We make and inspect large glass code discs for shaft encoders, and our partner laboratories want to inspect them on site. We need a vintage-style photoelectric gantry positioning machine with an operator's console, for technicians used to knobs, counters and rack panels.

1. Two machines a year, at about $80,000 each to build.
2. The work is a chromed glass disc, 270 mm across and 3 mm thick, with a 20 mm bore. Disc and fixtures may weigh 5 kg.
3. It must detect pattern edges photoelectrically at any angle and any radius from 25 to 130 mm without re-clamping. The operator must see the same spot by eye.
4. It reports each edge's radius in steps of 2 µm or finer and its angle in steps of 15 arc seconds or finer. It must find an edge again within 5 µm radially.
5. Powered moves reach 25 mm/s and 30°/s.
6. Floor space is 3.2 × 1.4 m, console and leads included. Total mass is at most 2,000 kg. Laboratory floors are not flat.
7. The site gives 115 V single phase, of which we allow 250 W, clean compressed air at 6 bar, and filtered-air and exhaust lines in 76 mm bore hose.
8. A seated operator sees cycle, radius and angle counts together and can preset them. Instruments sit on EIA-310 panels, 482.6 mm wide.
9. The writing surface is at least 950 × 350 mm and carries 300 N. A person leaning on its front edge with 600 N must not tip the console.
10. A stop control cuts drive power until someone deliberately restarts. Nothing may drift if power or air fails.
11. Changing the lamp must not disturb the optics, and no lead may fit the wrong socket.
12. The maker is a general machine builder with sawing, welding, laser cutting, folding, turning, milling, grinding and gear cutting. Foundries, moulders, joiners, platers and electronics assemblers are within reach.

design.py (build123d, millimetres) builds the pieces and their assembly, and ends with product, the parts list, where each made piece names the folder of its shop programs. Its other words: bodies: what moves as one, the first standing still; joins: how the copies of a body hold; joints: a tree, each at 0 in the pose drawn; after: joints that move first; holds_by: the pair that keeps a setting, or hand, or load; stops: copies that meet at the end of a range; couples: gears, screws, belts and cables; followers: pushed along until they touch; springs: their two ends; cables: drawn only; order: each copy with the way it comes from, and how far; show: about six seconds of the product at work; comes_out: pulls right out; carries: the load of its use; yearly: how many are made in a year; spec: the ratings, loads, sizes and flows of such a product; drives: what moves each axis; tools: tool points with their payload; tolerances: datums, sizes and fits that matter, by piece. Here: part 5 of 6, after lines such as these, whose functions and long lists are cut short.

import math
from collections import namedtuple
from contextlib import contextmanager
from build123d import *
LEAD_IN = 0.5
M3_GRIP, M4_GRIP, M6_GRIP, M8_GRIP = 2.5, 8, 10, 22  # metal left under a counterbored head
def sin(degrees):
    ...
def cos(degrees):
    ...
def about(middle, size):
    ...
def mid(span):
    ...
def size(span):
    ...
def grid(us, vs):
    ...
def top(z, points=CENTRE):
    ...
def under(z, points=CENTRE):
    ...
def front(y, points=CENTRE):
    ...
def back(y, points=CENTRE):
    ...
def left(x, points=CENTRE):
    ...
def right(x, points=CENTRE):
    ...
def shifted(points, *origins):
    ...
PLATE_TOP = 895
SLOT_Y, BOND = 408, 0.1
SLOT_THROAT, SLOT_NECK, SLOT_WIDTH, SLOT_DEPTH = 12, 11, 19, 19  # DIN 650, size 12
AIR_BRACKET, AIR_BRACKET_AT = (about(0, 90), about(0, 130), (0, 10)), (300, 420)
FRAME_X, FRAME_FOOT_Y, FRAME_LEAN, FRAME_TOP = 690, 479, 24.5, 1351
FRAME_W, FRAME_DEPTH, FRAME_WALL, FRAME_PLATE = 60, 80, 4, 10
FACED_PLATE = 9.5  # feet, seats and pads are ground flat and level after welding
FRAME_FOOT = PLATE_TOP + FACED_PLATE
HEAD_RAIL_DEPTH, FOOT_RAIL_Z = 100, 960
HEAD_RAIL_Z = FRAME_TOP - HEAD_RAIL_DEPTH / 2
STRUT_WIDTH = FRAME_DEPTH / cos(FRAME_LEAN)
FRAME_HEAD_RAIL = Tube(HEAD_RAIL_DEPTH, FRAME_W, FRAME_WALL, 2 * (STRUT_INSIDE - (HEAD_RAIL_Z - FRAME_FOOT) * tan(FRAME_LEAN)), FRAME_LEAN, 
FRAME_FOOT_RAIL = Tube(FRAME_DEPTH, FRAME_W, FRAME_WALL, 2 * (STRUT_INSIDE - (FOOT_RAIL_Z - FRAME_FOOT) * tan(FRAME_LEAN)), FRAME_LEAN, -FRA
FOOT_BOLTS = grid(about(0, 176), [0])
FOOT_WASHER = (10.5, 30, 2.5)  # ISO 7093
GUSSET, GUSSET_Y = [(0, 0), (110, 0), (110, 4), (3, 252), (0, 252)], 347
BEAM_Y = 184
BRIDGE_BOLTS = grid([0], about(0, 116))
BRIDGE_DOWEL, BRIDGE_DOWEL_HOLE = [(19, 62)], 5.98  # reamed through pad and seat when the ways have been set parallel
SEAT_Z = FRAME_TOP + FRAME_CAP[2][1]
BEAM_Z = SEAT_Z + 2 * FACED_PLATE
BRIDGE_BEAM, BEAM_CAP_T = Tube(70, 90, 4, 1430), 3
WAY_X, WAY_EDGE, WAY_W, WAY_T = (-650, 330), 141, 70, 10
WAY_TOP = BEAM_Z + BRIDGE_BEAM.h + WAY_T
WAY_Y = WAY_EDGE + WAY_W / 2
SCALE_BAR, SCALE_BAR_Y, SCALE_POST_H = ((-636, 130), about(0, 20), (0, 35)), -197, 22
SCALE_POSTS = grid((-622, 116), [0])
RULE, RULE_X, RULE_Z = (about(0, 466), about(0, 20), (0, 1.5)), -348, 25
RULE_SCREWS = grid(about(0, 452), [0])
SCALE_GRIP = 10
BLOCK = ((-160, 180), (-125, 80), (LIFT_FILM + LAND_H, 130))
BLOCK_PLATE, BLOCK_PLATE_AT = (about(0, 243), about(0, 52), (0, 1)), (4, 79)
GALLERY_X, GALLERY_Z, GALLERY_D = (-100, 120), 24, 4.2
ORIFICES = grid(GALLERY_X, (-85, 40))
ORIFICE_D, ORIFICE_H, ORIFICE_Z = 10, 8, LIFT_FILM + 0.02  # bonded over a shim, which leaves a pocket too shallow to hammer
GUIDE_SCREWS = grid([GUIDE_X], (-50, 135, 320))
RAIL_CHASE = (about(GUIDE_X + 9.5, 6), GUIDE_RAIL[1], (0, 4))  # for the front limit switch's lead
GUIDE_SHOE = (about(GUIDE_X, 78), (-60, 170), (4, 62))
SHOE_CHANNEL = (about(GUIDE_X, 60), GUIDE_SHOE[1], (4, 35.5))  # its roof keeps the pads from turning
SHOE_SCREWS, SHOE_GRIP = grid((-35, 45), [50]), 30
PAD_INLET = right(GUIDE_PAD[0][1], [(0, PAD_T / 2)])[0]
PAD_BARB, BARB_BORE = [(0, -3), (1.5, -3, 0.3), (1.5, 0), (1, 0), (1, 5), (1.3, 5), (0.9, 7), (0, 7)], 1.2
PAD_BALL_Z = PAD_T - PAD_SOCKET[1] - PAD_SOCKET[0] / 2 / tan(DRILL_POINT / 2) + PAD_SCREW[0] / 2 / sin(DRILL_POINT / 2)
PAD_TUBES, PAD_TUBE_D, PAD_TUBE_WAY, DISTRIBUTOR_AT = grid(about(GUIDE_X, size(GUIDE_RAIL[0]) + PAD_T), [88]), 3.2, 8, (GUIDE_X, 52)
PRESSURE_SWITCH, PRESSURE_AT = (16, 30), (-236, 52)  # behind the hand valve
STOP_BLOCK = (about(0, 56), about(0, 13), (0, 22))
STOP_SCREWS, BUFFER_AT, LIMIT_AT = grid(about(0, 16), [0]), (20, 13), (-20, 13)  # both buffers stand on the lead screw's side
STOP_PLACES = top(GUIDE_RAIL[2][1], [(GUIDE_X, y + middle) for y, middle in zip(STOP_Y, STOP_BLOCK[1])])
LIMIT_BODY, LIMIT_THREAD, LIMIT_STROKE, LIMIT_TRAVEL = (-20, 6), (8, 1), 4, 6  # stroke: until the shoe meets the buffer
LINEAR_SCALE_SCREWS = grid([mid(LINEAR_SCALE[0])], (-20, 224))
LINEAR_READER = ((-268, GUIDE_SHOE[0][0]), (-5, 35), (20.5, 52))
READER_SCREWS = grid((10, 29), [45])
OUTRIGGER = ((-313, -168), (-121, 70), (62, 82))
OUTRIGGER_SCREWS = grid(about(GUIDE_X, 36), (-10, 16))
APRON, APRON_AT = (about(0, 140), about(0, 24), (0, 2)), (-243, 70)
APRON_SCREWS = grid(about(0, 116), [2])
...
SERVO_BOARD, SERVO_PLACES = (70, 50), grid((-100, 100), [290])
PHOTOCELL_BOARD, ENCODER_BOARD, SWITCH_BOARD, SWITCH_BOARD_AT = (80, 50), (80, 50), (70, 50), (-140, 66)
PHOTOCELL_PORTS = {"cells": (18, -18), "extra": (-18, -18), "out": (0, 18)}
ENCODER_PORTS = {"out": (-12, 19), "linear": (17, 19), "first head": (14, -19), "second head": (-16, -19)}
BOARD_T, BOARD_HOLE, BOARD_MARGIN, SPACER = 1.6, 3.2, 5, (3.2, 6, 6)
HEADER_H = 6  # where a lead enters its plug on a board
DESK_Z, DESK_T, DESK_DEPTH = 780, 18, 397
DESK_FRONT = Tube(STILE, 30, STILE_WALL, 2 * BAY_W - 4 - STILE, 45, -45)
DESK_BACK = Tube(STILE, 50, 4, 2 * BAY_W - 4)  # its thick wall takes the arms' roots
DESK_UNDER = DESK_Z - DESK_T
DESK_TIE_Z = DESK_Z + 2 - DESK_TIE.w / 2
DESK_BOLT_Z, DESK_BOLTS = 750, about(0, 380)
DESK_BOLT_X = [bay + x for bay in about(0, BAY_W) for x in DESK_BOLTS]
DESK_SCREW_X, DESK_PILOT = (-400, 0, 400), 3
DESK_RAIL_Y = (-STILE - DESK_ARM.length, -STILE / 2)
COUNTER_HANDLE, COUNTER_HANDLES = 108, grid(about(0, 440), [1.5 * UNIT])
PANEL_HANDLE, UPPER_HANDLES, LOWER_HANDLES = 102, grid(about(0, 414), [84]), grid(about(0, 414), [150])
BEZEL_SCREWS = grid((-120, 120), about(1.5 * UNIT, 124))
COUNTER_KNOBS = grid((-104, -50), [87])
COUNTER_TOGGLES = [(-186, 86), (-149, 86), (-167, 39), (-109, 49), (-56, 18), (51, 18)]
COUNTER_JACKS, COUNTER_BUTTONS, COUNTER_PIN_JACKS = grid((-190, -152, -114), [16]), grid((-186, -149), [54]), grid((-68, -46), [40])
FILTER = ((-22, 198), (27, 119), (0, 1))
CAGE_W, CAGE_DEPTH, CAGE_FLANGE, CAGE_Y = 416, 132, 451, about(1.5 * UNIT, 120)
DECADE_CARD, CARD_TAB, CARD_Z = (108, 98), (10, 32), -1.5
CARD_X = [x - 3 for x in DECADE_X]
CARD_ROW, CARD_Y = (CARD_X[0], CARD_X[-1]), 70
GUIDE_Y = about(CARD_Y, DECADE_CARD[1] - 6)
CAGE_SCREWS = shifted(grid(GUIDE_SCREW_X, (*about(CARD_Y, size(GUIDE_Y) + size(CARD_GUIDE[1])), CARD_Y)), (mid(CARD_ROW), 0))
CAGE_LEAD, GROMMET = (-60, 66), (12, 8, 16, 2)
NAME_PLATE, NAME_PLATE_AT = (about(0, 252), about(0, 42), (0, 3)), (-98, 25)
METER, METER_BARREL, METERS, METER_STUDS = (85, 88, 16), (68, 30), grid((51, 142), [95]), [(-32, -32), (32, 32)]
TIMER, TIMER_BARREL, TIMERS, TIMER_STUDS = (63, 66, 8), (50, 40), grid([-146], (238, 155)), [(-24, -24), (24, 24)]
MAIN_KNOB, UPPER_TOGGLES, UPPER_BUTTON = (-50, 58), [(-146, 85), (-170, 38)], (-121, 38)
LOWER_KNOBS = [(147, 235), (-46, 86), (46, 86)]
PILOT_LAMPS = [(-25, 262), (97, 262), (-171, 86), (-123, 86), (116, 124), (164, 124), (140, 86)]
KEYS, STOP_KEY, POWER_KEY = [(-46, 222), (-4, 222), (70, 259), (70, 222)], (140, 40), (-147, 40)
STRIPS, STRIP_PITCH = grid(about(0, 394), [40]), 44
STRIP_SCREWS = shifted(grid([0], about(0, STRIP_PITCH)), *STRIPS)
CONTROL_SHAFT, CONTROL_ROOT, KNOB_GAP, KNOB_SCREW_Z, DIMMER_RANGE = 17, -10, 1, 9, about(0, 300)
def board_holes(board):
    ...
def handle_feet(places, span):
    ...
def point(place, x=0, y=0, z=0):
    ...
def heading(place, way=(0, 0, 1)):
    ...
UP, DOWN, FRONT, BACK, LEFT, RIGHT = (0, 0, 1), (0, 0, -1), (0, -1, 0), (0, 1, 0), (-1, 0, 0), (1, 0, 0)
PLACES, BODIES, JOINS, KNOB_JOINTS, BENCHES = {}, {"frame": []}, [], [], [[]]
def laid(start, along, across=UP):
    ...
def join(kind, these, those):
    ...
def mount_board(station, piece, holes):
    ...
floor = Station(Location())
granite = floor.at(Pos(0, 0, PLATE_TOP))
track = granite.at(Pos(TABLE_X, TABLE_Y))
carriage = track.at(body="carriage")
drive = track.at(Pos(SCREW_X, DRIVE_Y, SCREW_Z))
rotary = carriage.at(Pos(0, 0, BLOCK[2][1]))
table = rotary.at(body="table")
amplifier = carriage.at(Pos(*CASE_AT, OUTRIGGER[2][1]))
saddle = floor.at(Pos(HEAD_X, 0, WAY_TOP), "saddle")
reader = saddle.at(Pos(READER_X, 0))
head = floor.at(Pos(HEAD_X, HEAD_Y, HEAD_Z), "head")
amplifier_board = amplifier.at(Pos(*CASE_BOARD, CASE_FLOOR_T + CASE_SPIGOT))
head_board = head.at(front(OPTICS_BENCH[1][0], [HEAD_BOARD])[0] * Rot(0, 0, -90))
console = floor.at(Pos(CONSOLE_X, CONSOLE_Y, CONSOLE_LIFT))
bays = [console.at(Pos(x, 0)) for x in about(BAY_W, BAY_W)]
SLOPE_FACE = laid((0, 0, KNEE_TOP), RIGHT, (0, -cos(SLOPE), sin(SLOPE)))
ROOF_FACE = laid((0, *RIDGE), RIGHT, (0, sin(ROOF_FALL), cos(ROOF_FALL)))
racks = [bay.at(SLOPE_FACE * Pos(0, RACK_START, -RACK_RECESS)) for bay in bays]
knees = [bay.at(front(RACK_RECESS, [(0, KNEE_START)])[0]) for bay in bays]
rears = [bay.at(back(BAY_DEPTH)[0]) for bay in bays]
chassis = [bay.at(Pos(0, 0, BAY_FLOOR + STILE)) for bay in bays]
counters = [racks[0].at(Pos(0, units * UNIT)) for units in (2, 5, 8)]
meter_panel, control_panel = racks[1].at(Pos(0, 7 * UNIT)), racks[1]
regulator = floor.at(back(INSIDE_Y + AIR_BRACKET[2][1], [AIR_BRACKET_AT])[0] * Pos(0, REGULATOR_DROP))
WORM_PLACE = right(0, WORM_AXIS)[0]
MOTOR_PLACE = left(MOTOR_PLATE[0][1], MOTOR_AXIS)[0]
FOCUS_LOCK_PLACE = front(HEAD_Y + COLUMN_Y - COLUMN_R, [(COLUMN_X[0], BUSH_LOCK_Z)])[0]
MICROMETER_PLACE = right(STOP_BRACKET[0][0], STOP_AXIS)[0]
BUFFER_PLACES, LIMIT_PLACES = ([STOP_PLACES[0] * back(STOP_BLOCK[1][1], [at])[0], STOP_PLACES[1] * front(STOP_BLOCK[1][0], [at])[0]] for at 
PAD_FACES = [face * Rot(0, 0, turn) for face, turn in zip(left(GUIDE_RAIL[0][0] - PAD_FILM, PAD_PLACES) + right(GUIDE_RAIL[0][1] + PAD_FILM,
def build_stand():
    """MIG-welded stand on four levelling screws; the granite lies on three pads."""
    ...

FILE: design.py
def build_slide():
    """The block floats on four lands, each fed through a jewel; two opposed pairs of air pads guide it along the rail."""
    track.put("Guide rail")  # over the front limit switch's lead
    track.put("Cap screw M8x35", top(M8_GRIP, GUIDE_SCREWS))
    link = carriage.at(Pos(SCREW_X, BLOCK[1][1], SCREW_Z))
    with carriage.group("air carriage"):
        stone = carriage.put("Carriage block")
        for place in top(ORIFICE_Z, ORIFICES):
            plug = carriage.put("Lift orifice", place, DOWN, glue=stone)
            carriage.put("Orifice jewel", place, DOWN, glue=plug)
        carriage.put("Air fitting", back(BLOCK[1][1], grid(GALLERY_X, [GALLERY_Z])))
        carriage.put("Block plate", front(BLOCK[1][0], [BLOCK_PLATE_AT]), glue=stone)
        with carriage.group("guide shoe", LEFT):
            carriage.put("Guide shoe")
            for k, face in enumerate(PAD_FACES, 1):
                with carriage.group(f"guide pad {k}", DOWN, 150):
                    carriage.put("Guide pad", face)
                    carriage.put("Pad barb", face * PAD_INLET)
            carriage.put("Pad screw", [face * Pos(0, 0, PAD_BALL_Z) for face in PAD_FACES])
        carriage.put("Cap screw M6x40", left(BLOCK[0][0] - SHOE_GRIP, SHOE_SCREWS))
        link.put("Flexure anchor", way=BACK)
        link.put("Cap screw M6x25", back(FLEXURE_ANCHOR[1][1], ANCHOR_SCREWS))
    track.unit("Linear encoder scale", Location(), "Linear encoder reader", "carriage")
    track.put("Cap screw M4x16", top(M4_GRIP, LINEAR_SCALE_SCREWS))
    carriage.put("Cap screw M4x16", left(GUIDE_SHOE[0][0] - M4_GRIP, READER_SCREWS))
    for place, buffer, limit, end in zip(STOP_PLACES, BUFFER_PLACES, LIMIT_PLACES, ("front", "rear")):
        with track.group(end + " stop"):
            track.put("Stop block", place)
            track.put("Buffer", buffer)
            track.unit("Limit switch", limit, "Limit plunger", end + " plunger")
            track.put("Limit nut", limit * under(-size(STOP_BLOCK[1]))[0])
        track.at(place).put("Cap screw M4x16", top(M4_GRIP, STOP_SCREWS))
    foot, screw = drive.at(Pos(0, DRIVE_POST_Y, -SCREW_Z)), drive.at(body="lead screw")
    with drive.group("slide drive"):
        drive.put("Thrust block")
        with drive.group("screw and bearings", FRONT, 150):
            shaft = screw.put("Lead screw", back(BEARING_DRAW))
            join("press", shaft, drive.unit("Screw bearing outer", back(SCREW_BEARING_Y[0])[0], "Screw bearing inner", "lead screw", Pos(0, 0, BEARING_DRAW))[1])
            screw.put("Bearing spacer", back(SCREW_BEARING[3] + BEARING_DRAW))
            drive.put("Bearing shim", back(SCREW_BEARING[3]))
            join("press", shaft, drive.unit("Screw bearing outer", back(SCREW_BEARING_Y[1])[0], "Screw bearing inner", "lead screw", Pos(0, 0, -BEARING_DRAW))[1])
            screw.put("Screw lock nut", back(SCREW_BEARING_Y[1] + SCREW_BEARING[3] - BEARING_DRAW))  # tightened to 4 N m
        drive.put("Bearing retainer", front(0), travel=250)
        drive.put("Cap screw M3x8", front(-RETAINER_T, FLANGE_SCREWS))
        flange = drive.at(back(THRUST_BLOCK[1][1])[0])
        with flange.group("slide motor"):
            flange.put("Motor flange")
            _, output = flange.unit("Slide motor", under(MOTOR_FLANGE[2][1])[0], "Slide motor shaft", "lead screw", way=UP)
            flange.put("Cap screw M3x8", under(MOTOR_FLANGE[2][1] - M3_GRIP, SLIDE_MOTOR_SCREWS))
            screw.put("Coupling", back(COUPLING_Y), FRONT, clamp=shaft + output)
        flange.put("Cap screw M4x12", top(MOTOR_FLANGE[2][1], FLANGE_SCREWS))
        foot.put("Drive post", top(DRIVE_FOOT[2][1]), DOWN)
        foot.put("Drive foot", way=DOWN)
        foot.put("Cap screw M8x16", under(DRIVE_FOOT[2][1] - DRIVE_FOOT_GRIP))
        with link.group("nut pair", FRONT):
            link.put("Slide nut")
            link.put("Nut spring", front(SLIDE_NUT[1][0] + SPRING_POCKET[1], SPRING_PLACES))
            link.put("Preload nut", way=FRONT)
            link.put("Shoulder screw", front(SLIDE_NUT[1][0], NUT_GUIDES))
        link.put("Nut flexure", top(FLEXURE_Z), DOWN)
        link.put("Cap screw M4x8", under(FLEXURE_Z, FLEXURE_TIP))
    foot.put("Hexagon bolt M8x25", top(DRIVE_FOOT[2][1], DRIVE_FOOT_SCREWS))  # tightened when the screw has been clocked parallel to the rail
    link.put("Cap screw M4x8", top(SLIDE_NUT[2][0], FLEXURE_ROOT))
    carriage.put("Outrigger")
    carriage.put("Cap screw M6x20", top(OUTRIGGER[2][0] + M6_GRIP, OUTRIGGER_SCREWS))
    carriage.put("Air distributor", top(OUTRIGGER[2][1], [DISTRIBUTOR_AT]))
    carriage.put("Pressure switch", top(OUTRIGGER[2][1], [PRESSURE_AT]))
    apron = carriage.at(front(OUTRIGGER[1][0], [APRON_AT])[0])
    apron.put("Apron")
    apron.put("Pan screw M5x10", top(APRON[2][1], APRON_SCREWS))
    amplifier.put("Amplifier floor")
    amplifier.put("Cap screw M4x16", top(M4_GRIP, CASE_SCREWS))
    mount_board(amplifier_board, "Encoder board", board_holes(ENCODER_BOARD))
    amplifier.put("Tie post", Pos(*CASE_TIE, CASE_FLOOR_T + CASE_SPIGOT))
    case = amplifier.at(Pos(0, 0, CASE_FLOOR_T))
    case.put("Amplifier case")
    case.put("Case grommet", back(AMPLIFIER_CASE.h / 2, CASE_GLANDS))
    case.put("Amplifier lid", top(AMPLIFIER_CASE.length))
    case.put("Case grommet", top(AMPLIFIER_CASE.length + CASE_LID_T, [CASE_LEAD]))
    case.put("Lid screw", top(AMPLIFIER_CASE.length + CASE_LID_T, [CASE_TIE]))


def build_rotary_table():
    """Motor, 2:1 spur pair and sprung 90:1 worm; the spindle runs in two preloaded taper roller bearings."""
    worm, rotor = rotary.at(WORM_PLACE, "worm"), rotary.at(right(GEAR_X, MOTOR_AXIS)[0] * Rot(0, 0, MOTOR_BEARING + 180 / PINION_TEETH), "table rotor")
    with rotary.group("rotary table"):
        housing = rotary.put("Table housing")
        rotary.put("Housing plug", PLUG_SEAT)
        rotary.put("Drain nipple", NIPPLE_SEAT)
        rotary.put("Angle encoder reader", READER_PLACES)
        rotary.put("Cap screw M4x16", top(READER_FLOOR[1] + M4_GRIP + 1, FLOOR_SCREWS))
        rotary.put("Grease shield", Rot(0, 0, SHIELD_LEAD), glue=housing)  # with sealant, which also closes its hole round the leads
        rotary.put("Hub felt", top(HUB_TOP), glue=housing)
        lower, upper = under(CUP_SEATS[0]), top(CUP_SEATS[1])
        rotary.put("Spindle bearing cup", lower, UP, press=housing)  # cups and cones come apart, so that no pressing force passes the rollers
        rotary.put("Cup spacer", top(CUP_SEATS[0]))
        rotary.put("Spindle bearing cup", upper, press=housing)
        with table.group("spindle"):
            spindle = table.put("Spindle")
            table.put("Spindle bearing cone", upper, DOWN, press=spindle)  # with the spindle's flange on the anvil
            wheel = table.put("Worm wheel", way=DOWN)
            table.put("Cap screw M6x20", top(FLANGE_Z[0] + WHEEL_GRIP, WHEEL_SCREWS))
            table.put("Angle encoder ring", under(WHEEL_FACE[0]), glue=wheel)  # in its turned seat, with silicone, as bronze grows more than glass
        table.put("Spindle bearing cone", lower, press=spindle)  # by a sleeve through the hub, with the spindle's pilot on the anvil
        table.put("Spindle nut", under(CUP_SEATS[0] - TAPER_BEARING[2]))
        with rotary.group("worm drive", BACK):
            rotary.put("Worm block")
            rotary.put("Grease nipple", WORM_NIPPLE)
            with rotary.group("worm and bearings", RIGHT):
                shaft = worm.put("Worm")
                for place in left(WORM_SHOULDERS[0], WORM_AXIS) + right(WORM_SHOULDERS[1], WORM_AXIS):
                    join("press", shaft, rotary.unit("Worm bearing outer", place, "Worm bearing inner", "worm")[1])
                with rotary.group("gear case", RIGHT, 150):
                    case = rotary.put("Gear case", way=RIGHT)
                    rotary.put("Dowel pin 3x20", left(MOTOR_PLATE[0][1] - LEAD_IN, MOTOR_PLATE_DOWELS), RIGHT, press=case)
                gear = worm.put("Spur gear", top(GEAR_X))
                worm.put("Dowel pin 3x20", right(-SPUR_GEAR[3][0], [(0, GEAR_X + GEAR_PIN_Z)]), press=gear + shaft)  # the hub lies on a horn that reaches into the open case
            rotary.put("Cap screw M4x16", right(GEAR_CASE[0][0] + M4_GRIP, GEAR_CASE_SCREWS))
            rotary.put("Worm spring", left(WORM_BLOCK[0][0] + WORM_SPRING_FITTED, WORM_AXIS))
            rotary.put("Worm cap", right(WORM_BLOCK[0][0] - WORM_CAP[2][1]), LEFT)
            rotary.put("Cap screw M4x12", left(WORM_BLOCK[0][0] - WORM_CAP[2][1], WORM_CAP_SCREWS))
            rotary.put("Set screw M6x6", back(GEAR_CASE[1][1], [GEAR_PIN_WAY]))
            with rotary.group("table motor", RIGHT):
                rotary.put("Motor plate")
                rotary.unit("Table motor", MOTOR_PLACE, "Table motor shaft", "table rotor", Rot(0, 0, 180 - MOTOR_BEARING - 180 / PINION_TEETH), RIGHT)
                rotary.put("Cap screw M3x8", left(MOTOR_PLATE[0][1] - M3_GRIP, shifted(TABLE_MOTOR_SCREWS, *MOTOR_AXIS)))
                rotor.put("Pinion", way=DOWN)
                rotor.put("Set screw M4x6", right(TABLE_MOTOR_SHAFT[0] / 2 - SHAFT_FLAT + 6, [(0, GEAR_PIN_Z)]))  # on the flat, with thread locker
            rotary.put("Cap screw M4x12", right(MOTOR_PLATE[0][1], MOTOR_PLATE_SCREWS))
        rotary.put("Cap screw M6x40", back(HOUSING_BACK + WORM_BLOCK_GRIP, WORM_BLOCK_SCREWS))
        rotary.put("Spring plunger", back(WORM_AXIS[0][0] + WORM_BEARING[2] / 2, WORM_PLUNGER))
    rotary.put("Cap screw M8x35", top(M8_GRIP, HOLD_SLOTS + HOLD_HOLES))
    rotary.put("Air valve", top(HOUSING_FLANGE[2][1], [VALVE_AT]))
    table.put("Platen")
    table.put("Cap screw M6x20", top(FLANGE_Z[1] + M6_GRIP, PLATEN_SCREWS))
    with table.group("table top"):
        face = table.put("Table top")
        table.put("Centre arbor", way=DOWN, press=face)
    table.put("Cap screw M6x20", top(PLATEN_Z[1] + TOP_GRIP, TOP_SCREWS))  # platen and top go back on their marks, as they stood when the face was ground on this spindle
    table.put("Work disc", top(TABLE_FACE), rests=face)
    table.put("Disc washer", top(TABLE_FACE + DISC[2]))
    table.put("Disc screw", top(TABLE_FACE + DISC[2] + DISC_WASHER[2]))


def build_gantry():
    """Two welded side frames clamped in the T-slots carry two welded beams."""
    bridge_seats = []
    for sx, hand in ((-1, "left"), (1, "right")):
        frame = floor.at(Pos(sx * FRAME_X, 0))
        halves = [frame, frame.at(Rot(0, 0, 180))]
        for half in halves:
            for x, _ in sorted(FOOT_BOLTS, key=lambda bolt: sx * bolt[0]):
                frame.put("T-nut", Pos(x, -SLOT_Y if half is frame else SLOT_Y, PLATE_TOP - SLOT_NECK), (sx, 0, 0), 300)
        with frame.group(hand + " side frame", travel=600):
            low = frame.put("Frame foot rail", laid((0, -FRAME_FOOT_RAIL.length / 2, FOOT_RAIL_Z), BACK, RIGHT))
            post = frame.put("Frame post", laid((0, 0, FOOT_RAIL_Z + FRAME_DEPTH / 2), UP, RIGHT), weld=low)
            high = frame.put("Frame head rail", laid((0, -FRAME_HEAD_RAIL.length / 2, HEAD_RAIL_Z), BACK, RIGHT), weld=post)
            struts = [half.put("Frame strut", laid((0, STRUT_WIDTH / 2 - FRAME_FOOT_Y, FRAME_FOOT), (0, sin(FRAME_LEAN), cos(FRAME_LEAN)), RIGHT), weld=low + high) for half in halves]
            cap = frame.put("Frame cap", top(FRAME_TOP), weld=high + struts[0] + struts[1])
            for half, strut in zip(halves, struts):
                foot = half.put("Foot plate", Pos(0, -SLOT_Y, PLATE_TOP), DOWN, weld=strut)
                for side in (-1, 1):
                    half.put("Gusset", laid((side * FRAME_W / 2, side * FRAME_PLATE / 2 - GUSSET_Y, FRAME_FOOT), (side, 0, 0), (0, -side, 0)), (side, 0, 0), weld=strut + foot)
                bridge_seats += half.put("Bridge seat", Pos(0, -BEAM_Y, SEAT_Z), weld=cap)
        bolts = shifted(FOOT_BOLTS, (0, -SLOT_Y), (0, SLOT_Y))
        frame.put("Foot washer", top(FRAME_FOOT, bolts))
        frame.put("Button screw M10x30", top(FRAME_FOOT + FOOT_WASHER[2], bolts), travel=35)
    for sy, way in ((-1, "Front way"), (1, "Rear way")):
        beam = floor.at(Pos(0, sy * BEAM_Y, BEAM_Z + BRIDGE_BEAM.h / 2))
        seats = grid((-FRAME_X, FRAME_X), [sy * BEAM_Y])
        pad_places = [place * Rot(0, 0, 90 + 90 * sy) for place in top(BEAM_Z - FACED_PLATE, seats)]
        with floor.group(way.lower() + " beam"):
            tube = beam.put("Bridge beam", Pos(-BRIDGE_BEAM.length / 2, 0))
            beam.put("Beam cap", left(-BRIDGE_BEAM.length / 2) + right(BRIDGE_BEAM.length / 2), weld=tube)
            pads = floor.put("Bridge pad", pad_places, DOWN, weld=tube)
            floor.put(way, Pos(0, sy * WAY_Y, WAY_TOP), weld=tube)
        floor.put("Hexagon bolt M10x20", top(BEAM_Z, shifted(BRIDGE_BOLTS, *seats)))
        for place, pad, seat in zip(pad_places, pads, bridge_seats[sy > 0::2]):
            floor.put("Dowel pin 6x18", place * under(FACED_PLATE - LEAD_IN, BRIDGE_DOWEL)[0], UP, press=[pad, seat])


def build_optics():
    rear = OPTICS_BENCH[1][0]
    head.put("Optics bench")
    for z, turn in zip(SCANNER_Z, (135, 225)):
        head.put("Mirror oscillator", front(rear, [(0, z)])[0] * Rot(0, 0, turn))
    head.put("Oscillator nut", back(rear + BENCH_GRIP, grid([0], SCANNER_Z)))
    with head.group("mirror block", FRONT):
        roof = head.put("Mirror block")
        for z, tilt in zip(SCANNER_Z, (135, 45)):
            head.put("Fixed mirror", Pos(MIRROR_X, 0, z) * Rot(0, tilt, 0), RIGHT, glue=roof)
    with head.group("condenser", FRONT):
        mount = head.put("Condenser mount")
        head.put("Slit", top(SLIT_Z), glue=mount)
        head.put("Condenser lens", top(CONDENSER_MOUNT[2][1] - LENS_SEAT), glue=mount)
        head.put("Beam splitter", top(PORT_Z), FRONT, glue=mount)
    with head.group("photocell", FRONT):
        holder = head.put("Photocell holder")
        head.put("Photocell lens", right(CELL_HOLDER[0][0] + 1, [(0, CELL_Z)]), LEFT, glue=holder)
        head.put("Beam splitter", top(CELL_Z), LEFT, glue=holder)
        head.put("Photocell", right(mid(CELL_HOLDER[0]), [(0, CELL_Z)]), glue=holder)
    head.put("Cap screw M4x12", back(rear + BENCH_GRIP, CONDENSER_SCREWS + MIRROR_BLOCK_SCREWS + CELL_SCREWS))
    mount_board(head_board, "Photocell board", board_holes(PHOTOCELL_BOARD))


def fit_optics():
    """The bench slides in through the hatch, and the hatch's cover carries the lamp."""
    with head.group("optics", BACK, 100):
        build_optics()
    head.put("Cap screw M4x16", under(HEAD_BASE[2][1] - M4_GRIP, BENCH_SCREWS))
    cover = head.at(front(HEAD_CASE_Y[1] + HEAD_COVER[2][1])[0])
    lamp = head.at(front(LAMP_BULB[2], [(0, LAMP_Z)])[0])
    with cover.group("head cover", DOWN, 80):
        cover.put("Head cover")
        cover.put("Cover rod", top(HEAD_COVER[2][1], COVER_RODS))
        cover.put("Cover knob", under(0, COVER_RODS))
        cover.put("Pan screw M3x30", under(0, shifted(LAMP_SCREWS, (0, LAMP_Z))))
        lamp.put("Lamp spacer", top(-LAMP_SPACER[2], LAMP_SCREWS))
        socket = lamp.put("Lamp socket")
        lamp.put("Nut M3", top(LAMP_SOCKET_T, LAMP_SCREWS))
        lamp.put("Lamp", top(LAMP_SOCKET_T), press=socket)  # held by the socket's contact springs
    cover.put("Cap screw M4x12", under(0, COVER_SCREWS), travel=60)


def build_saddle():
    wheel = saddle.at(Pos(*FOCUS_AXIS[0]) * Rot(0, 0, CRANK_ANGLE), "handwheel")
    with saddle.group("saddle"):
        saddle.put("Saddle")
        saddle.put("Spring plunger", front(WAY_EDGE, KEEL_PLUNGERS), BACK)
        saddle.put("Stop bracket")
        saddle.put("Cap screw M4x16", top(SADDLE[2][1] + M4_GRIP + 1, STOP_BRACKET_SCREWS))
        saddle.unit("Micrometer sleeve", MICROMETER_PLACE, "Micrometer thimble", "centre stop", way=LEFT)
        saddle.put("Set screw M4x6", front(STOP_BRACKET[1][0], [(mid(STOP_BRACKET[0]), STOP_AXIS[0][1])]))
        saddle.put("Focus sleeve", top(0, FOCUS_AXIS))
        screw = wheel.put("Focus screw", way=DOWN, travel=200)
        saddle.unit("Thrust bearing seat", top(SLEEVE_TOP, FOCUS_AXIS)[0], "Thrust bearing washer", "handwheel")
        for piece, z, pin_z in zip(("Focus collar", "Handwheel"), (DIAL_Z, HANDWHEEL_Z), FOCUS_PINS):
            wheel.put("Focus pin", right(-FOCUS_PIN[1] / 2, [(0, pin_z)]), press=screw + wheel.put(piece, top(z)))
        wheel.put("Crank handle", Pos(CRANK_R, 0, HANDWHEEL_Z + HANDWHEEL_H))
        reader.put("Magnifier stand")
        reader.put("Cap screw M6x20", under(SADDLE[2][1] - M6_GRIP, STAND_SCREWS))
        reader.put("Index block", way=FRONT)
        reader.put("Cap screw M4x16", front(INDEX_BLOCK[1][1] - M4_GRIP, INDEX_SCREWS))
        reader.put("Rod post", Pos(0, ROD_POST_Y, INDEX_BLOCK[2][1]))
        reader.put("Set screw M4x6", left(-ROD_POST[1][0] - 6, [POST_SCREW]))


def fit_locks():
    lock, clamp = saddle.at(FOCUS_LOCK_PLACE, "focus lock"), saddle.at(Pos(*TRAVERSE_LOCK))
    with lock.group("focus lock", travel=150):
        lock.put("Lock tip", way=DOWN, glue=lock.put("Lock screw"))
    from_below = saddle.moves((0, 0, -200), (0, -700, 0))
    clamp.put("Clamp strap", step=from_below)
    clamp.put("Cap screw M6x20", under(CLAMP_STRAP[2][0], STRAP_HEEL), step=from_below)
    clamp.at(body="traverse lock").put("Clamp screw")

def build_head():
    with head.group("head", DOWN, 300):
        head.put("Head base")
        with head.group("objective", DOWN):
            head.put("Objective barrel", top(HEAD_NOSE[2][0]))
            head.put("Objective lens", top(HEAD_NOSE[2][0] + OBJECTIVE_SHOULDER), DOWN)
        lid = head.at(Pos(0, 0, HEAD_CASE_Z[1]))
        with head.group("head case"):
            head.put("Duct spigot", right(HEAD_BASE[0][1], [SIDE_SPIGOT]), weld=head.put("Head case"))
            head.put("Cable gland", back(HEAD_CASE_Y[1], HEAD_GLANDS))
            head.put("Viewing port", front(HEAD_CASE_Y[0], [(0, PORT_Z)]))
            head.put("Port eyepiece", front(HEAD_CASE_Y[0] - PORT_H, [(0, PORT_Z)]))
            head.put("Front boss", way=FRONT)
            head.put("Cap screw M4x16", front(HEAD_CASE_Y[0] - M4_GRIP, FRONT_BOSS_SCREWS))
        head.put("Airflow switch", left(HEAD_BASE[0][0], [AIRFLOW_AT]))
        head.put("Cap screw M4x20", under(0, HEAD_SCREWS))
        with lid.group("head lid"):
            lid.put("Duct spigot", top(HEAD_LID_T), weld=lid.put("Head lid"))
            lid.put("Focus nut", Pos(0, COLUMN_Y, HEAD_LID_T))
            lid.put("Cap screw M4x20", under(0, shifted(FOCUS_NUT_SCREWS, (0, COLUMN_Y))))
        lid.put("Cap screw M4x20", top(HEAD_LID_T, HEAD_SCREWS))
        columns = grid(COLUMN_X, [COLUMN_Y])
        head.put("Head post", top(HEAD_BASE[2][1], columns))
        head.put("Column block", top(HEAD_BASE[2][1] + HEAD_POST[2][1], columns))
        head.put("Guide column", top(COLUMN_Z, columns))
        head.put("Cap screw M10x160", under(0, columns), travel=220)
        fit_optics()
    saddle.put("Guide bush", top(0, BUSH_PLACES), travel=250, glue=["Saddle-1"])  # potted in epoxy on their columns, so that they set in line with them
    head.put("Column circlip", top(COLUMN_Z + CLIP_Z, columns))


def hang_head():
    """The saddle slides on the ways; the head hangs from the focus screw and is guided by two columns."""
    with saddle.group("saddle and head", travel=500):
        build_saddle()
        build_head()
    for place, way in zip(top(KEEPER_Z, KEEPER_PLACES), (-1, 1)):
        saddle.put("Saddle keeper", place, step=saddle.moves((0, 0, -5), (60 * way, 0, 0), (0, 0, -200), (0, -700, 0)))
    saddle.put("Cap screw M6x20", under(KEEPER_Z + KEEPER[2][0], shifted(KEEPER_SCREWS, *KEEPER_PLACES)), step=saddle.moves((0, 0, -25), (10, 0, 0), (0, 0, -85), (0, -700, 0)))
    floor.put("Cap screw M6x8", top(WAY_TOP, shifted(WAY_STOPS, (0, -WAY_Y))))
    fit_locks()
    bar = floor.at(Pos(0, SCALE_BAR_Y, WAY_TOP + SCALE_POST_H))
    bar.put("Scale post", top(-SCALE_POST_H, SCALE_POSTS))
    bar.put("Scale bar")
    bar.put("Cap screw M6x40", top(SCALE_GRIP, SCALE_POSTS))
    rule = bar.at(front(SCALE_BAR[1][0], [(RULE_X, RULE_Z)])[0])
    rule.put("Radius scale")
    rule.put("Pan screw M3x8", top(RULE[2][1], RULE_SCREWS))
    rod = reader.at(Pos(0, 0, INDEX_BLOCK[2][1] + ROD_Z))
    rod.put("Magnifier rod", front(ROD_Y[1]), travel=200)
    glass = rod.at(front(ROD_Y[0] + MAGNIFIER[2][1])[0])
    glass.put("Magnifier lens", glue=glass.put("Magnifier frame"))
    rod.put("Set screw M4x6", top(ROD_D / 2 + 6, [(0, ROD_POST_Y), (0, ROD_Y[0] + mid(MAGNIFIER[2]))]))
    glass.unit("Scale lamp hood", right(MAGNIFIER[0][1], [SCALE_LAMP_AT])[0], "Scale lamp holder")


def build_ducts():
    cuffs = top(HEAD_CASE_Z[1] + HEAD_LID_T) + right(HEAD_BASE[0][1], [SIDE_SPIGOT])
    for piece, cuff, spigot in zip(("Upper duct", "Lower duct"), cuffs, ("Duct spigot-2", "Duct spigot-1")):
        hose = head.put(piece, step={"in_place": "threaded"}, press=[spigot])  # pushed on by hand and held by the clip
        head.put("Hose clamp", cuff * Pos(0, 0, SPIGOT_H - DUCT_CUFF + 3), step={"in_place": "opened"}, clamp=hose)


def stile_places(x):
    for k, (a, b) in enumerate(zip(BAY_OUTLINE, BAY_OUTLINE[1:] + BAY_OUTLINE[:1])):
        yield laid((x, *a), (0, b[0] - a[0], b[1] - a[1]), RIGHT) * Pos(SET_BACK[k], -STILE / 2)


def bay_bolts():
    return [tuple((place * Pos(along, 0)).position)[1:] for k, place in enumerate(stile_places(0)) for along in BAY_BOLTS.get(k, [])]


def build_bay(bay, rack, knee):
    """A MIG-welded frame of two mitred rings and their ties."""
    rings = []
    for x, way in zip(STILE_LINES, (LEFT, RIGHT)):
        rings.append([])
        for piece, place in zip(("Front stile", "Slope stile", "Roof stile", "Rear stile", "Floor stile"), stile_places(x)):
            rings[-1] += bay.put(piece, place, way, weld=rings[-1][-1:] + (rings[-1][:1] if piece == "Floor stile" else []))
    fronts, slopes, _, backs, floors = map(list, zip(*rings))
    start, low = -BAY_TIE.length / 2, BAY_FLOOR + STILE / 2
    toe = bay.put("Floor tie", Pos(start, STILE / 2, low), FRONT, weld=fronts)
    bay.put("Floor tie", laid((-start, BAY_DEPTH - STILE / 2, low), LEFT), BACK, weld=backs)
    bay.put("Desk tie", front(STILE / 2, [(start, DESK_TIE_Z)]), weld=fronts)
    bay.put("Bay tie", Pos(start, BAY_DEPTH - STILE / 2, BAY_OUTLINE[3][1] - STILE / 2), BACK, weld=backs)
    bay.put("Bay sill", SLOPE_FACE * Pos(start, BAY_SILL.w / 2, -STILE / 2), weld=slopes)
    bay.put("Bay tie", SLOPE_FACE * Pos(start, SLOPE_LENGTH - STILE / 2, -STILE / 2), weld=slopes)
    kick = bay.put("Kick rail", Pos(-BAY_W / 2, KICK_Y + KICK_RAIL.w / 2, BAY_FLOOR / 2), DOWN, weld=floors + toe)
    bay.put("Levelling post", Pos(LEVEL_X if bay is bays[1] else -LEVEL_X, 0), FRONT, weld=kick)
    bay.put("Earth stud", top(BAY_FLOOR + STILE, [FRAME_EARTH_AT]), weld=floors[1:])
    for k, side in enumerate((-1, 1)):
        bay.put("Plinth runner", laid((side * (BAY_W - PLINTH_RUNNER.w) / 2, KICK_Y + KICK_RAIL.w, BAY_FLOOR / 2), BACK, (0, 0, side)), DOWN, weld=kick + [floors[k]])
        strip = Pos(side * (BAY_TIE.length - RACK_RAIL_W) / 2, 0, -RACK_RAIL_T / 2) * Rot(0, 90 - 90 * side, 0)
        rack.put("Rack strip", strip, UP, weld=[slopes[k]])
        knee.put("Knee strip", strip, UP, weld=[fronts[k]])


def fit_plinth_bar(bay):
    """Its bolts go in, and are tightened, through the runners' open ends."""
    bay.put("Plinth bar", way=BACK)
    for wall, side, x in zip((left, right), (-1, 1), PLINTH_INSIDE):
        bay.put("Hexagon bolt M8x25", wall(x + side * STILE_WALL, PLINTH_BOLTS), step=bay.moves((27 * side, 0, 0), (0, 150, 0)))


def rack_screws(panel, units):
    panel.put("Pan screw M5x10", top(PANEL_T, grid(RACK_HOLES, RACK_SCREWS[units])))


def fit_knobs(panel, grip, points, control="Rotary switch", shaft="Rotary switch shaft", **joint):
    for place in top(0, points):
        name = f"{grip.lower()} {len(PLACES.get(grip, [])) + 1}"
        case, rotor = panel.unit(control, place, shaft, name, way=DOWN)
        panel.put("Bush nut", place * Pos(0, 0, PANEL_T))
        dial = panel.at(place * Pos(0, 0, PANEL_T + KNOB_GAP), name)
        with dial.group(name):
            dial.put(grip)
            dial.put("Set screw M3x5", front(-3 - 5, [(0, KNOB_SCREW_Z)]))
        KNOB_JOINTS.append({"name": name, "type": "hinge", "on": "frame", "moves": name, "at": point(dial.frame), "axis": heading(dial.frame), "holds_by": case + rotor, **joint})


def fit_toggles(panel, points):
    panel.put("Toggle switch", top(PANEL_T, points), DOWN)
    panel.put("Toggle nut", top(PANEL_T, points))


def fit_handles(panel, piece, points, span, screw_z=0):
    panel.put(piece, top(PANEL_T, points))
    panel.put("Cap screw M4x12", under(screw_z, handle_feet(points, span)))


def build_counter(counter, name):
    """A reversible six-decade counter: one card stands behind each column window; a target is entered digit by digit with the two knobs and a button."""
    # The preset windows have no lamps of their own: the columns show the target while it is entered
    with counter.group(name):
        panel = counter.put("Counter panel")
        counter.put("Counter bezel", top(PANEL_T))
        counter.put("Pan screw M3x8", under(0, BEZEL_SCREWS))
        counter.put("Readout filter", top(-FILTER[2][1]), DOWN, glue=panel)
        fit_knobs(counter, "Counter knob", COUNTER_KNOBS)
        fit_toggles(counter, COUNTER_TOGGLES)
        for piece, points in (("Coaxial socket", COUNTER_JACKS), ("Reset button", COUNTER_BUTTONS), ("Pin jack", COUNTER_PIN_JACKS)):
            counter.put(piece, top(PANEL_T, points))
        counter.put("Bush nut", under(0, COUNTER_JACKS))
        counter.put("Button nut", under(0, COUNTER_BUTTONS + COUNTER_PIN_JACKS))
        with counter.group(name + " cage", DOWN):
            counter.put("Card cage")
            counter.put("Cage grommet", under(-CAGE_DEPTH, [CAGE_LEAD]))
            switches = counter.at(Pos(*SWITCH_BOARD_AT, SHEET - CAGE_DEPTH))
            mount_board(switches, "Switch board", board_holes(SWITCH_BOARD))
            switches.put("Nut M3", under(-SHEET, board_holes(SWITCH_BOARD)))
            counter.put("Edge connector block")
            counter.put("Card guide", [Pos(mid(CARD_ROW), y) * Rot(0, 0, turn) for y, turn in zip(GUIDE_Y, (180, 0))])
            counter.put("Tapping screw 4.2x13", under(-CAGE_DEPTH, CAGE_SCREWS))
            counter.put("Decade card", [laid((x - BOARD_T / 2, CARD_Y, CARD_Z), DOWN, RIGHT) for x in CARD_X], UP)
        fit_handles(counter, "Counter handle", COUNTER_HANDLES, COUNTER_HANDLE, -SHEET)
    rack_screws(counter, 3)


def build_panels():
    with meter_panel.group("meter panel"):
        meter_panel.put("Meter panel")
        for place in top(PANEL_T, METERS):
            join("glue", *meter_panel.unit("Meter case", place, "Meter dial"))  # sold as one instrument
        meter_panel.put("Nut M3", under(0, shifted(METER_STUDS, *METERS)))
        fit_knobs(meter_panel, "Main knob", [MAIN_KNOB], "Lamp potentiometer", "Potentiometer shaft", range=DIMMER_RANGE)
        fit_toggles(meter_panel, UPPER_TOGGLES)
        meter_panel.put("Reset button", top(PANEL_T, [UPPER_BUTTON]))
        meter_panel.put("Button nut", under(0, [UPPER_BUTTON]))
        fit_handles(meter_panel, "Panel handle", UPPER_HANDLES, PANEL_HANDLE)
    rack_screws(meter_panel, 4)
    with control_panel.group("control panel"):
        control_panel.put("Control panel")
        for place in top(PANEL_T, TIMERS):
            join("glue", *control_panel.unit("Hour meter case", place, "Hour meter register"))  # sold as one instrument
        control_panel.put("Nut M3", under(0, shifted(TIMER_STUDS, *TIMERS)))
        fit_knobs(control_panel, "Selector knob", LOWER_KNOBS)
        control_panel.put("Pilot lamp", top(PANEL_T, PILOT_LAMPS))
        control_panel.put("Pilot nut", under(0, PILOT_LAMPS))
        control_panel.put("Lit key", top(PANEL_T, KEYS) + [Pos(*POWER_KEY, PANEL_T) * Rot(0, 0, 90)])
        control_panel.put("Stop button", top(PANEL_T, [STOP_KEY]))
        control_panel.put("Barrel nut", under(0, KEYS + [STOP_KEY, POWER_KEY]))
        control_panel.put("Terminal strip", under(0, STRIPS))
        control_panel.put("Pan screw M3x8", top(PANEL_T, STRIP_SCREWS))
        fit_handles(control_panel, "Panel handle", LOWER_HANDLES, PANEL_HANDLE)
    rack_screws(control_panel, 7)
    filler = racks[0].put("Filler panel")
    racks[0].put("Name plate", top(PANEL_T, [NAME_PLATE_AT]), glue=filler)
    rack_screws(racks[0], 2)
    for counter, name in zip(counters, ("cycle counter", "radius counter", "angle counter")):
        build_counter(counter, name)


def fit_earth_tag(sheet, place, step=None):
    """The washer's teeth bite through to bare metal; gives the seat of the screw or nut."""
    sheet.put("Toothed washer", place, step=step)
    sheet.put("Earth tag", place * Pos(0, 0, TOOTHED_WASHER[2]), step=step)
    return place * Pos(0, 0, TOOTHED_WASHER[2] + EARTH_RING[2])


def build_chassis():
    servo, power = chassis
    slid_in, onto_stud = console.moves((0, 0, 15), (0, 500, 0)), console.moves((0, 0, 30), (-60, 0, 0), (0, 200, 0))
    with servo.group("servo chassis", step=slid_in):
        servo.put("Servo chassis")
        mount_board(servo.at(Pos(*SEQUENCER_AT, CHASSIS_T)), "Sequencer board", board_holes(SEQUENCER_BOARD) + SEQUENCER_POSTS)
        for at in SERVO_PLACES:
            mount_board(servo.at(Pos(*at, CHASSIS_T)), "Servo board", board_holes(SERVO_BOARD))
    with power.group("power chassis", step=slid_in):
        power.put("Power chassis")
        for piece, at in (("Main supply", MAIN_SUPPLY_AT), ("Logic supply", LOGIC_SUPPLY_AT), ("Contactor", CONTACTOR_AT), ("Fuse block", FUSE_BLOCK_AT)):
            power.put(piece, Pos(*at, CHASSIS_T))
        stud_seat = fit_earth_tag(power, Pos(*EARTH_AT, CHASSIS_T))
        power.put("Cap screw M4x8", under(0, shifted(MAIN_SUPPLY_SCREWS, MAIN_SUPPLY_AT)) + top(CHASSIS_T + 4, shifted(CONTACTOR_SCREWS, CONTACTOR_AT) + shifted(FUSE_BLOCK_SCREWS, FUSE_BLOCK_AT)) + [stud_seat])
        power.put("Cap screw M3x6", under(0, shifted(LOGIC_SUPPLY_SCREWS, LOGIC_SUPPLY_AT)))
    for tray in chassis:
        tray.put("Tapping screw 4.2x13", top(CHASSIS_T, CHASSIS_SCREWS))
        tray.put("Nut M4", fit_earth_tag(tray, Pos(*FRAME_EARTH_AT, EARTH_STUD_FLANGE[1]) * Rot(0, 0, 90), onto_stud), step=onto_stud)


def build_covers():
    sockets, fan = rears
    with sockets.group("socket panel"):
        sockets.put("Socket panel")
        for ways, place in zip(SOCKET_WAYS, top(0, SOCKET_PLACES)):
            sockets.put(f"Machine socket {ways}-way", place, DOWN)
        sockets.put("Barrel nut", top(SHEET, SOCKET_PLACES))
    with fan.group("fan panel"):
        fan.put("Fan panel")
        fan.put("Fan", under(0, [(0, FAN_Z)]))
        fan.put("Cap screw M4x35", top(SHEET, shifted(FAN_SCREWS, (0, FAN_Z))))
        fan.put("Nut M4", under(-FAN[1], shifted(FAN_SCREWS, (0, FAN_Z))))
        fan.put("Mains inlet", top(SHEET, [INLET_AT]))
        fan.put("Pan screw M3x8", top(SHEET + 3, shifted(INLET_SCREWS, INLET_AT)))
        fan.put("Nut M3", under(0, shifted(INLET_SCREWS, INLET_AT)))
        fan.put("Cap screw M4x8", top(SHEET, [PANEL_EARTH_AT]))
        fan.put("Nut M4", fit_earth_tag(fan, under(0, [PANEL_EARTH_AT])[0]))
    for bay, rear, knee in zip(bays, rears, knees):
        rear.put("Tapping screw 4.2x13", top(SHEET, REAR_SCREWS))
        bay.at(ROOF_FACE).put("Roof panel")
        bay.at(ROOF_FACE).put("Tapping screw 4.2x13", top(SHEET, ROOF_SCREWS))
        for piece, units, panel in (("Knee panel", 12, knee), ("Knee filler", 1, knee.at(Pos(0, 12 * UNIT)))):
            panel.put(piece)
            rack_screws(panel, units)
    for ways, place in zip(SOCKET_WAYS, top(0, SOCKET_PLACES)):
        sockets.put(f"Machine plug {ways}-way", place)
    fan.put("Cord plug", top(SHEET, [INLET_AT]), press=["Mains inlet-1"])  # plugged in by hand and held by its contacts


def build_desk():
    desk, level = console.at(Pos(BAY_W, 0)), DESK_UNDER - DESK_FRONT.h / 2
    with desk.group("desk", FRONT):
        rails = desk.put("Desk back rail", Pos(-DESK_BACK.length / 2, DESK_RAIL_Y[1], DESK_UNDER - DESK_BACK.h / 2))
        arms = desk.put("Desk arm", [laid((side * DESK_FRONT.length / 2, -STILE, level), FRONT, (0, 0, side)) for side in (-1, 1)], UP, weld=rails)
        desk.put("Desk front rail", Pos(-DESK_FRONT.length / 2, DESK_RAIL_Y[0], level), weld=arms)
        desk.put("Desk top", top(DESK_UNDER))
        for y, rail in zip(DESK_RAIL_Y, (DESK_FRONT, DESK_BACK)):
            desk.put("Tapping screw 4.2x16", under(DESK_UNDER - rail.wall, grid(DESK_SCREW_X, [y])))
    bolts, from_below = grid(DESK_BOLT_X, [DESK_BOLT_Z]), desk.moves((0, -80, 0), (0, 0, -80), (0, -400, 0))
    desk.put("Crush sleeve", front(-STILE, bolts), step=from_below)
    desk.put("Crush sleeve", back(STILE, bolts), travel=500)
    desk.put("Cap screw M6x60", front(-BOLT_GRIP, bolts), step=from_below)
    desk.put("Nut M6", back(BOLT_GRIP, bolts), travel=500)


def from_behind(piece, places):
    """A fastener inside a bay comes in through the open back."""
    for place in places:
        console.put(piece, place, step=console.moves(heading(place, (0, 0, 80)), (0, BAY_DEPTH / 2 - place.position.Y, DESK_Z - place.position.Z), (0, BAY_DEPTH, 0)))


def build_console():
    with console.group("console", RIGHT, 600):
        for bay, rack, knee, name in zip(bays, racks, knees, ("left bay", "right bay")):
            with bay.group(name, RIGHT):
                build_bay(bay, rack, knee)
            fit_plinth_bar(bay)
        from_behind("Crush sleeve", left(BAY_W - STILE, bay_bolts()) + right(BAY_W + STILE, bay_bolts()))
        from_behind("Cap screw M6x60", left(BAY_W - BOLT_GRIP, bay_bolts()))
        from_behind("Nut M6", right(BAY_W + BOLT_GRIP, bay_bolts()))
        for piece, inward, side, edge in (("Left end panel", right, -1, 0), ("Right end panel", left, 1, 2 * BAY_W)):
            with console.group(piece.lower(), (side, 0, 0)):
                panel = console.put(piece, inward(edge + side * END_PANEL_DEPTH))
                studs = zip(inward(edge + side * (END_PANEL_DEPTH - SHEET), bay_bolts()), (side * ROOF_FALL, 90, 90, 0))
                console.put("Panel stud", [place * Rot(0, 0, turn) for place, turn in studs], weld=panel)
                console.put("Stud spacer", inward(edge + side * (END_PANEL_DEPTH - SHEET - STUD_HEAD[2][1]), bay_bolts()))
            from_behind("Crush sleeve", inward(edge - side * STILE, bay_bolts()))
            from_behind("Nut M6", inward(edge - side * BOLT_GRIP, bay_bolts()))
        console.put("Levelling foot", under(LEVEL_FOOT[3] - CONSOLE_LIFT, grid(about(BAY_W, BAY_W + 2 * LEVEL_X), LEVEL_Y)))
        build_chassis()
        build_desk()
        build_panels()
        build_covers()


def copies(piece, shape):
    return [place * shape for place in PLACES[piece]]


build_stand()
build_slide()
build_rotary_table()
build_gantry()
hang_head()
build_ducts()
build_console()

# ================================================================ Cables and air hoses
SHEATH, GREY_SHEATH, HOSE = "black rubber", "light grey plastic", "#3a3a3c plastic"
LIVE, NEUTRAL, EARTH, PLUS, MINUS = "black plastic", "white plastic", "green plastic", "red plastic", "blue plastic"
LEAD_D, THIN_D, CORE_D, HOSE_D, CORD_D, AIR_LINE_D = 4, 3, 2.5, 4, 7, 8  # sheathed leads have two cores or more
CABLES = []


def cable(d, finish, *stops):
    """Both ends are given pointing out of their terminals; a stop without a heading takes it from its neighbours."""
    through = [[body, at, way or [round(v, 6) for v in (Vector(stops[k + 1][1]) - Vector(stops[k - 1][1])).normalized()]] for k, (body, at, way) in enumerate(stops)]
    through[-1][2] = [-v for v in through[-1][2]]
    CABLES.append({"d": d, "finish": finish, "through": through})


def ports(board, places):
    return {name: board.via(*at, SPACER[2] + BOARD_T + HEADER_H, UP) for name, at in places.items()}


def loom(panel, *controls, sag=32):
    """A laced loom that goes from each control to the nearest one not yet wired; gives the first terminal."""
    waiting = [(*at, z) for points, z in controls for at in points]
    chain = [waiting.pop(0)]
    while waiting:
        waiting.sort(key=lambda at: math.dist(at, chain[-1]))
        chain.append(waiting.pop(0))
    for a, b in zip(chain, chain[1:]):
        crest = min(a[2], b[2]) - min(math.dist(a[:2], b[:2]) / 2, sag)
        cable(THIN_D, SHEATH, panel.via(*a, DOWN), panel.via(mid((a[0], b[0])), mid((a[1], b[1])), crest, (b[0] - a[0], b[1] - a[1], 0)), panel.via(*b, DOWN))
    return panel.via(*chain[0], DOWN)


def over_edge(way):
    x, z = CLEAT_AT[0] + CLEAT_WAYS[way], CLEAT[2][1] - CLEAT_GROOVE[1] / 2
    return [granite.via(x, CLEAT_AT[1] - 14, z, BACK), granite.via(x, CLEAT_AT[1] + 22, z, BACK), granite.via(x, 535, -45, DOWN), granite.via(x, 535, -380, DOWN)]


def over_floor(x, plug):
    lane, at = 640 - 12 * plug, SOCKET_PLACES[plug]
    return [floor.via(x, 540, 140, DOWN), floor.via(x + 140, lane, LEAD_D, RIGHT), floor.via(CONSOLE_X + BAY_W / 2 - at[0] - 130, lane, LEAD_D, RIGHT),
            rears[0].via(at[0], 130, 130, (0, 1, -0.3)), rears[0].via(*at, PLUG_LENGTH, UP)]


def to_console(way, plug):
    return over_edge(way) + over_floor(CLEAT_AT[0] + CLEAT_WAYS[way], plug)


def wire_carriage():
    board, gland_z, wall = ports(amplifier_board, ENCODER_PORTS), CASE_FLOOR_T + CASE_GLANDS[0][1], AMPLIFIER_CASE.h / 2
    (left_x, _), (right_x, _) = CASE_GLANDS
    shield, level, side = rotary.at(Rot(0, 0, SHIELD_LEAD)), READER_LEAD[1], ANGLE_READER[1][0]
    to_case = [shield.via(GREASE_SHIELD[1][0] - 1, 0, level, RIGHT), rotary.via(-77, *READER_LEAD, LEFT), rotary.via(HOUSING_CORNER[0][0], *READER_LEAD, LEFT), rotary.via(-150, -62, 44, UP),
               rotary.via(-150, -66, 86, UP), rotary.via(-169, -74, 106), amplifier.via(*CASE_LEAD, 132, DOWN), amplifier.via(*CASE_LEAD, 108, DOWN)]
    cable(THIN_D, GREY_SHEATH, rotary.via(-50, side, level, FRONT), *to_case, board["first head"])
    cable(THIN_D, GREY_SHEATH, rotary.via(50, side, level, FRONT), rotary.via(10, -52, level, LEFT), rotary.via(-36, -43, level, LEFT), *to_case, board["second head"])
    cable(THIN_D, SHEATH, carriage.via(-256, LINEAR_READER[1][1], 36, BACK), carriage.via(-268, 96, 90, UP), amplifier.via(left_x, wall + 50, gland_z, FRONT),
          amplifier.via(left_x, wall - 8, gland_z, FRONT), board["linear"])
    cable(LEAD_D, SHEATH, board["out"], amplifier.via(16, 12, 64), amplifier.via(right_x, wall - 8, gland_z, BACK), amplifier.via(right_x, wall + 50, gland_z, BACK),
          carriage.via(-203, 130, 135, (0, 1, -0.2)), track.via(-180, 380, 85, (0.1, 1, -0.5)), granite.via(-225, 305, 6, (0.5, 1, 0)), granite.via(-90, 390, 4, (1, 0.3, 0)), *to_console(2, 0))
    cable(LEAD_D, SHEATH, drive.via(0, THRUST_BLOCK[1][1] + MOTOR_FLANGE[2][1] + SLIDE_MOTOR[1], 0, BACK), granite.via(-50, 372, 50), *to_console(3, 1))
    cable(LEAD_D, SHEATH, rotary.via(152, MOTOR_AXIS[0][0] + TABLE_MOTOR[0] / 2, MOTOR_AXIS[0][1], BACK), rotary.via(152, 208, 81, BACK), rotary.via(152, 228, 63, DOWN),
          rotary.via(150, 208, 45, FRONT), rotary.via(120, 162, 34, (-1, 0, -0.6)), rotary.via(80, 200, -10, (0, 1, -0.4)), granite.via(80, 400, 14), *to_console(7, 4))
    first, second = (track.at(place).via(0, 0, LIMIT_BODY[0], DOWN) for place in LIMIT_PLACES)
    x, (near, far), z = mid(RAIL_CHASE[0]), RAIL_CHASE[1], mid(RAIL_CHASE[2])
    cable(THIN_D, SHEATH, first, track.via(x - 12, near - 32, 25, DOWN), track.via(x, near - 2, z, BACK), track.via(x, far + 4, z, BACK), track.via(x - 12, far + 32, 25, UP), second)
    cable(LEAD_D, SHEATH, second, track.via(-210, 480, LEAD_D, BACK), granite.via(-120, 425, 6, (1, 0.2, 0)), *to_console(0, 5))
    cable(LEAD_D, SHEATH, carriage.via(*PRESSURE_AT, OUTRIGGER[2][1] + PRESSURE_SWITCH[1], UP), carriage.via(-226, 84, 140, (0.4, 1, 0)), carriage.via(-210, 130, 135, (0, 1, -0.2)),
          track.via(-186, 382, 85, (0.1, 1, -0.5)), granite.via(-231, 310, 6, (0.5, 1, 0)), granite.via(-96, 398, 4, (1, 0.3, 0)), *to_console(1, 5))

def pipe_air():
    hub, valve = carriage.at(Pos(*DISTRIBUTOR_AT, OUTRIGGER[2][1])), rotary.at(Pos(*VALVE_AT, HOUSING_FLANGE[2][1]))
    cable(AIR_LINE_D, HOSE, regulator.via(-21, 0, 24, LEFT), floor.via(AIR_BRACKET_AT[0] + 100, 490, 220, DOWN), floor.via(AIR_BRACKET_AT[0] + 180, 530, AIR_LINE_D, RIGHT))
    cable(HOSE_D, HOSE, hub.via(-10, 0, 12, LEFT), carriage.via(PRESSURE_AT[0] + PRESSURE_SWITCH[0] / 2, PRESSURE_AT[1], OUTRIGGER[2][1] + 12, RIGHT))
    cable(HOSE_D, HOSE, valve.via(0, 7, 10, BACK), carriage.via(130, 130, 120), carriage.via(10, 200, 66, (-0.2, 1, 0)), granite.via(30, 400, 20), *over_edge(4), regulator.via(21, 0, 24, RIGHT))
    cable(HOSE_D, HOSE, valve.via(0, 7, 4, BACK), carriage.via(150, 102, 110, (-0.3, 0, -1)), carriage.via(70, 112, 48, LEFT), carriage.via(-110, 112, 48, LEFT),
          carriage.via(-170, 104, 96, (-1, -0.3, 0.4)), hub.via(0, 9, 20, BACK))
    for x, z, reach in zip(GALLERY_X, (5, 12), (124, 134)):
        cable(HOSE_D, HOSE, hub.via(0, 9, z, BACK), carriage.via(-150, reach - 8, 70, (1, 0.5, -1.2)), carriage.via(x - 24, reach, GALLERY_Z + 6, (1, 0, -0.2)), carriage.via(x, BLOCK[1][1] + 16, GALLERY_Z, BACK))
    for face, (side, way) in zip(PAD_FACES, grid((-1, 1), (-1, 1))):
        x, y = shifted([PAD_TUBES[side > 0]], (0, way * PAD_TUBE_D / 2))[0]
        cable(PAD_TUBE_D, HOSE, carriage.at(face * PAD_INLET).via(0, 0, PAD_BARB[-1][1], UP), carriage.via(x, y, SHOE_CHANNEL[2][1] + 1, UP),
              carriage.via(x, y, GUIDE_SHOE[2][1] + 4, UP), hub.via(9 * cos(30) * side, 9 * sin(30), 17 + 3 * way, (cos(30) * side, sin(30), 0)))


def wire_head():
    board, rear = ports(head_board, PHOTOCELL_PORTS), HEAD_CASE_Y[1]
    signal, power, spare = ([head.via(0, -38, z, LEFT), head.via(x + 30, -38, z, LEFT), head.via(x, rear - 30, z, BACK), head.via(x, rear + 22, z, BACK)] for x, z in HEAD_GLANDS)
    cable(LEAD_D, SHEATH, board["out"], head.via(70, -28, 50), *signal, head.via(-50, 150, -8, (0.2, 1, -0.9)), granite.via(-195, 270, 104, (0.2, 1, -0.8)), granite.via(-40, 385, 16), *to_console(5, 3))
    cable(LEAD_D, SHEATH, head.via(16, LAMP_BULB[2] - LAMP_SOCKET_T / 2, LAMP_Z, RIGHT), head.via(46, -6, 128), head.via(34, -36, 80), *power, head.via(-50, 156, 0, (0.2, 1, -1)),
          granite.via(-190, 272, 110, (0.2, 1, -0.9)), granite.via(-25, 378, 22), *to_console(6, 2))
    cable(THIN_D, GREY_SHEATH, head.via(mid(CELL_HOLDER[0]) + 10, 0, CELL_Z, RIGHT), head.via(CELL_HOLDER[0][1] + 2, 0, CELL_Z, RIGHT), head.via(54, 0, 38, UP), board["cells"])
    for z in SCANNER_Z:
        cable(THIN_D, SHEATH, head.via(10, 19, z, RIGHT), head.via(38, -2, 82, (1, 0, 0.4)), board["extra"])
    cable(THIN_D, SHEATH, head.via(-102, AIRFLOW_AT[0] - 4, AIRFLOW_AT[1], FRONT), head.via(-70, -36, AIRFLOW_AT[1], RIGHT), head.via(10, -36, AIRFLOW_AT[1], RIGHT), head.via(56, -24, 104), board["extra"])
    rod_z, lamp_y = INDEX_BLOCK[2][1] + ROD_Z, ROD_Y[0] + SCALE_LAMP_AT[1]
    cable(THIN_D, SHEATH, board["extra"], head.via(44, -18, 84), *spare, head.via(-110, 100, 130, UP), saddle.via(-150, 20, -20, UP), saddle.via(-150, -40, 30, FRONT), reader.via(40, -170, 15, FRONT),
          reader.via(60, -215, 15, (1, -0.6, 0)), reader.via(128, -240, 28, FRONT), reader.via(MAGNIFIER[0][1] + 76, lamp_y, rod_z + SCALE_LAMP_AT[0], RIGHT))
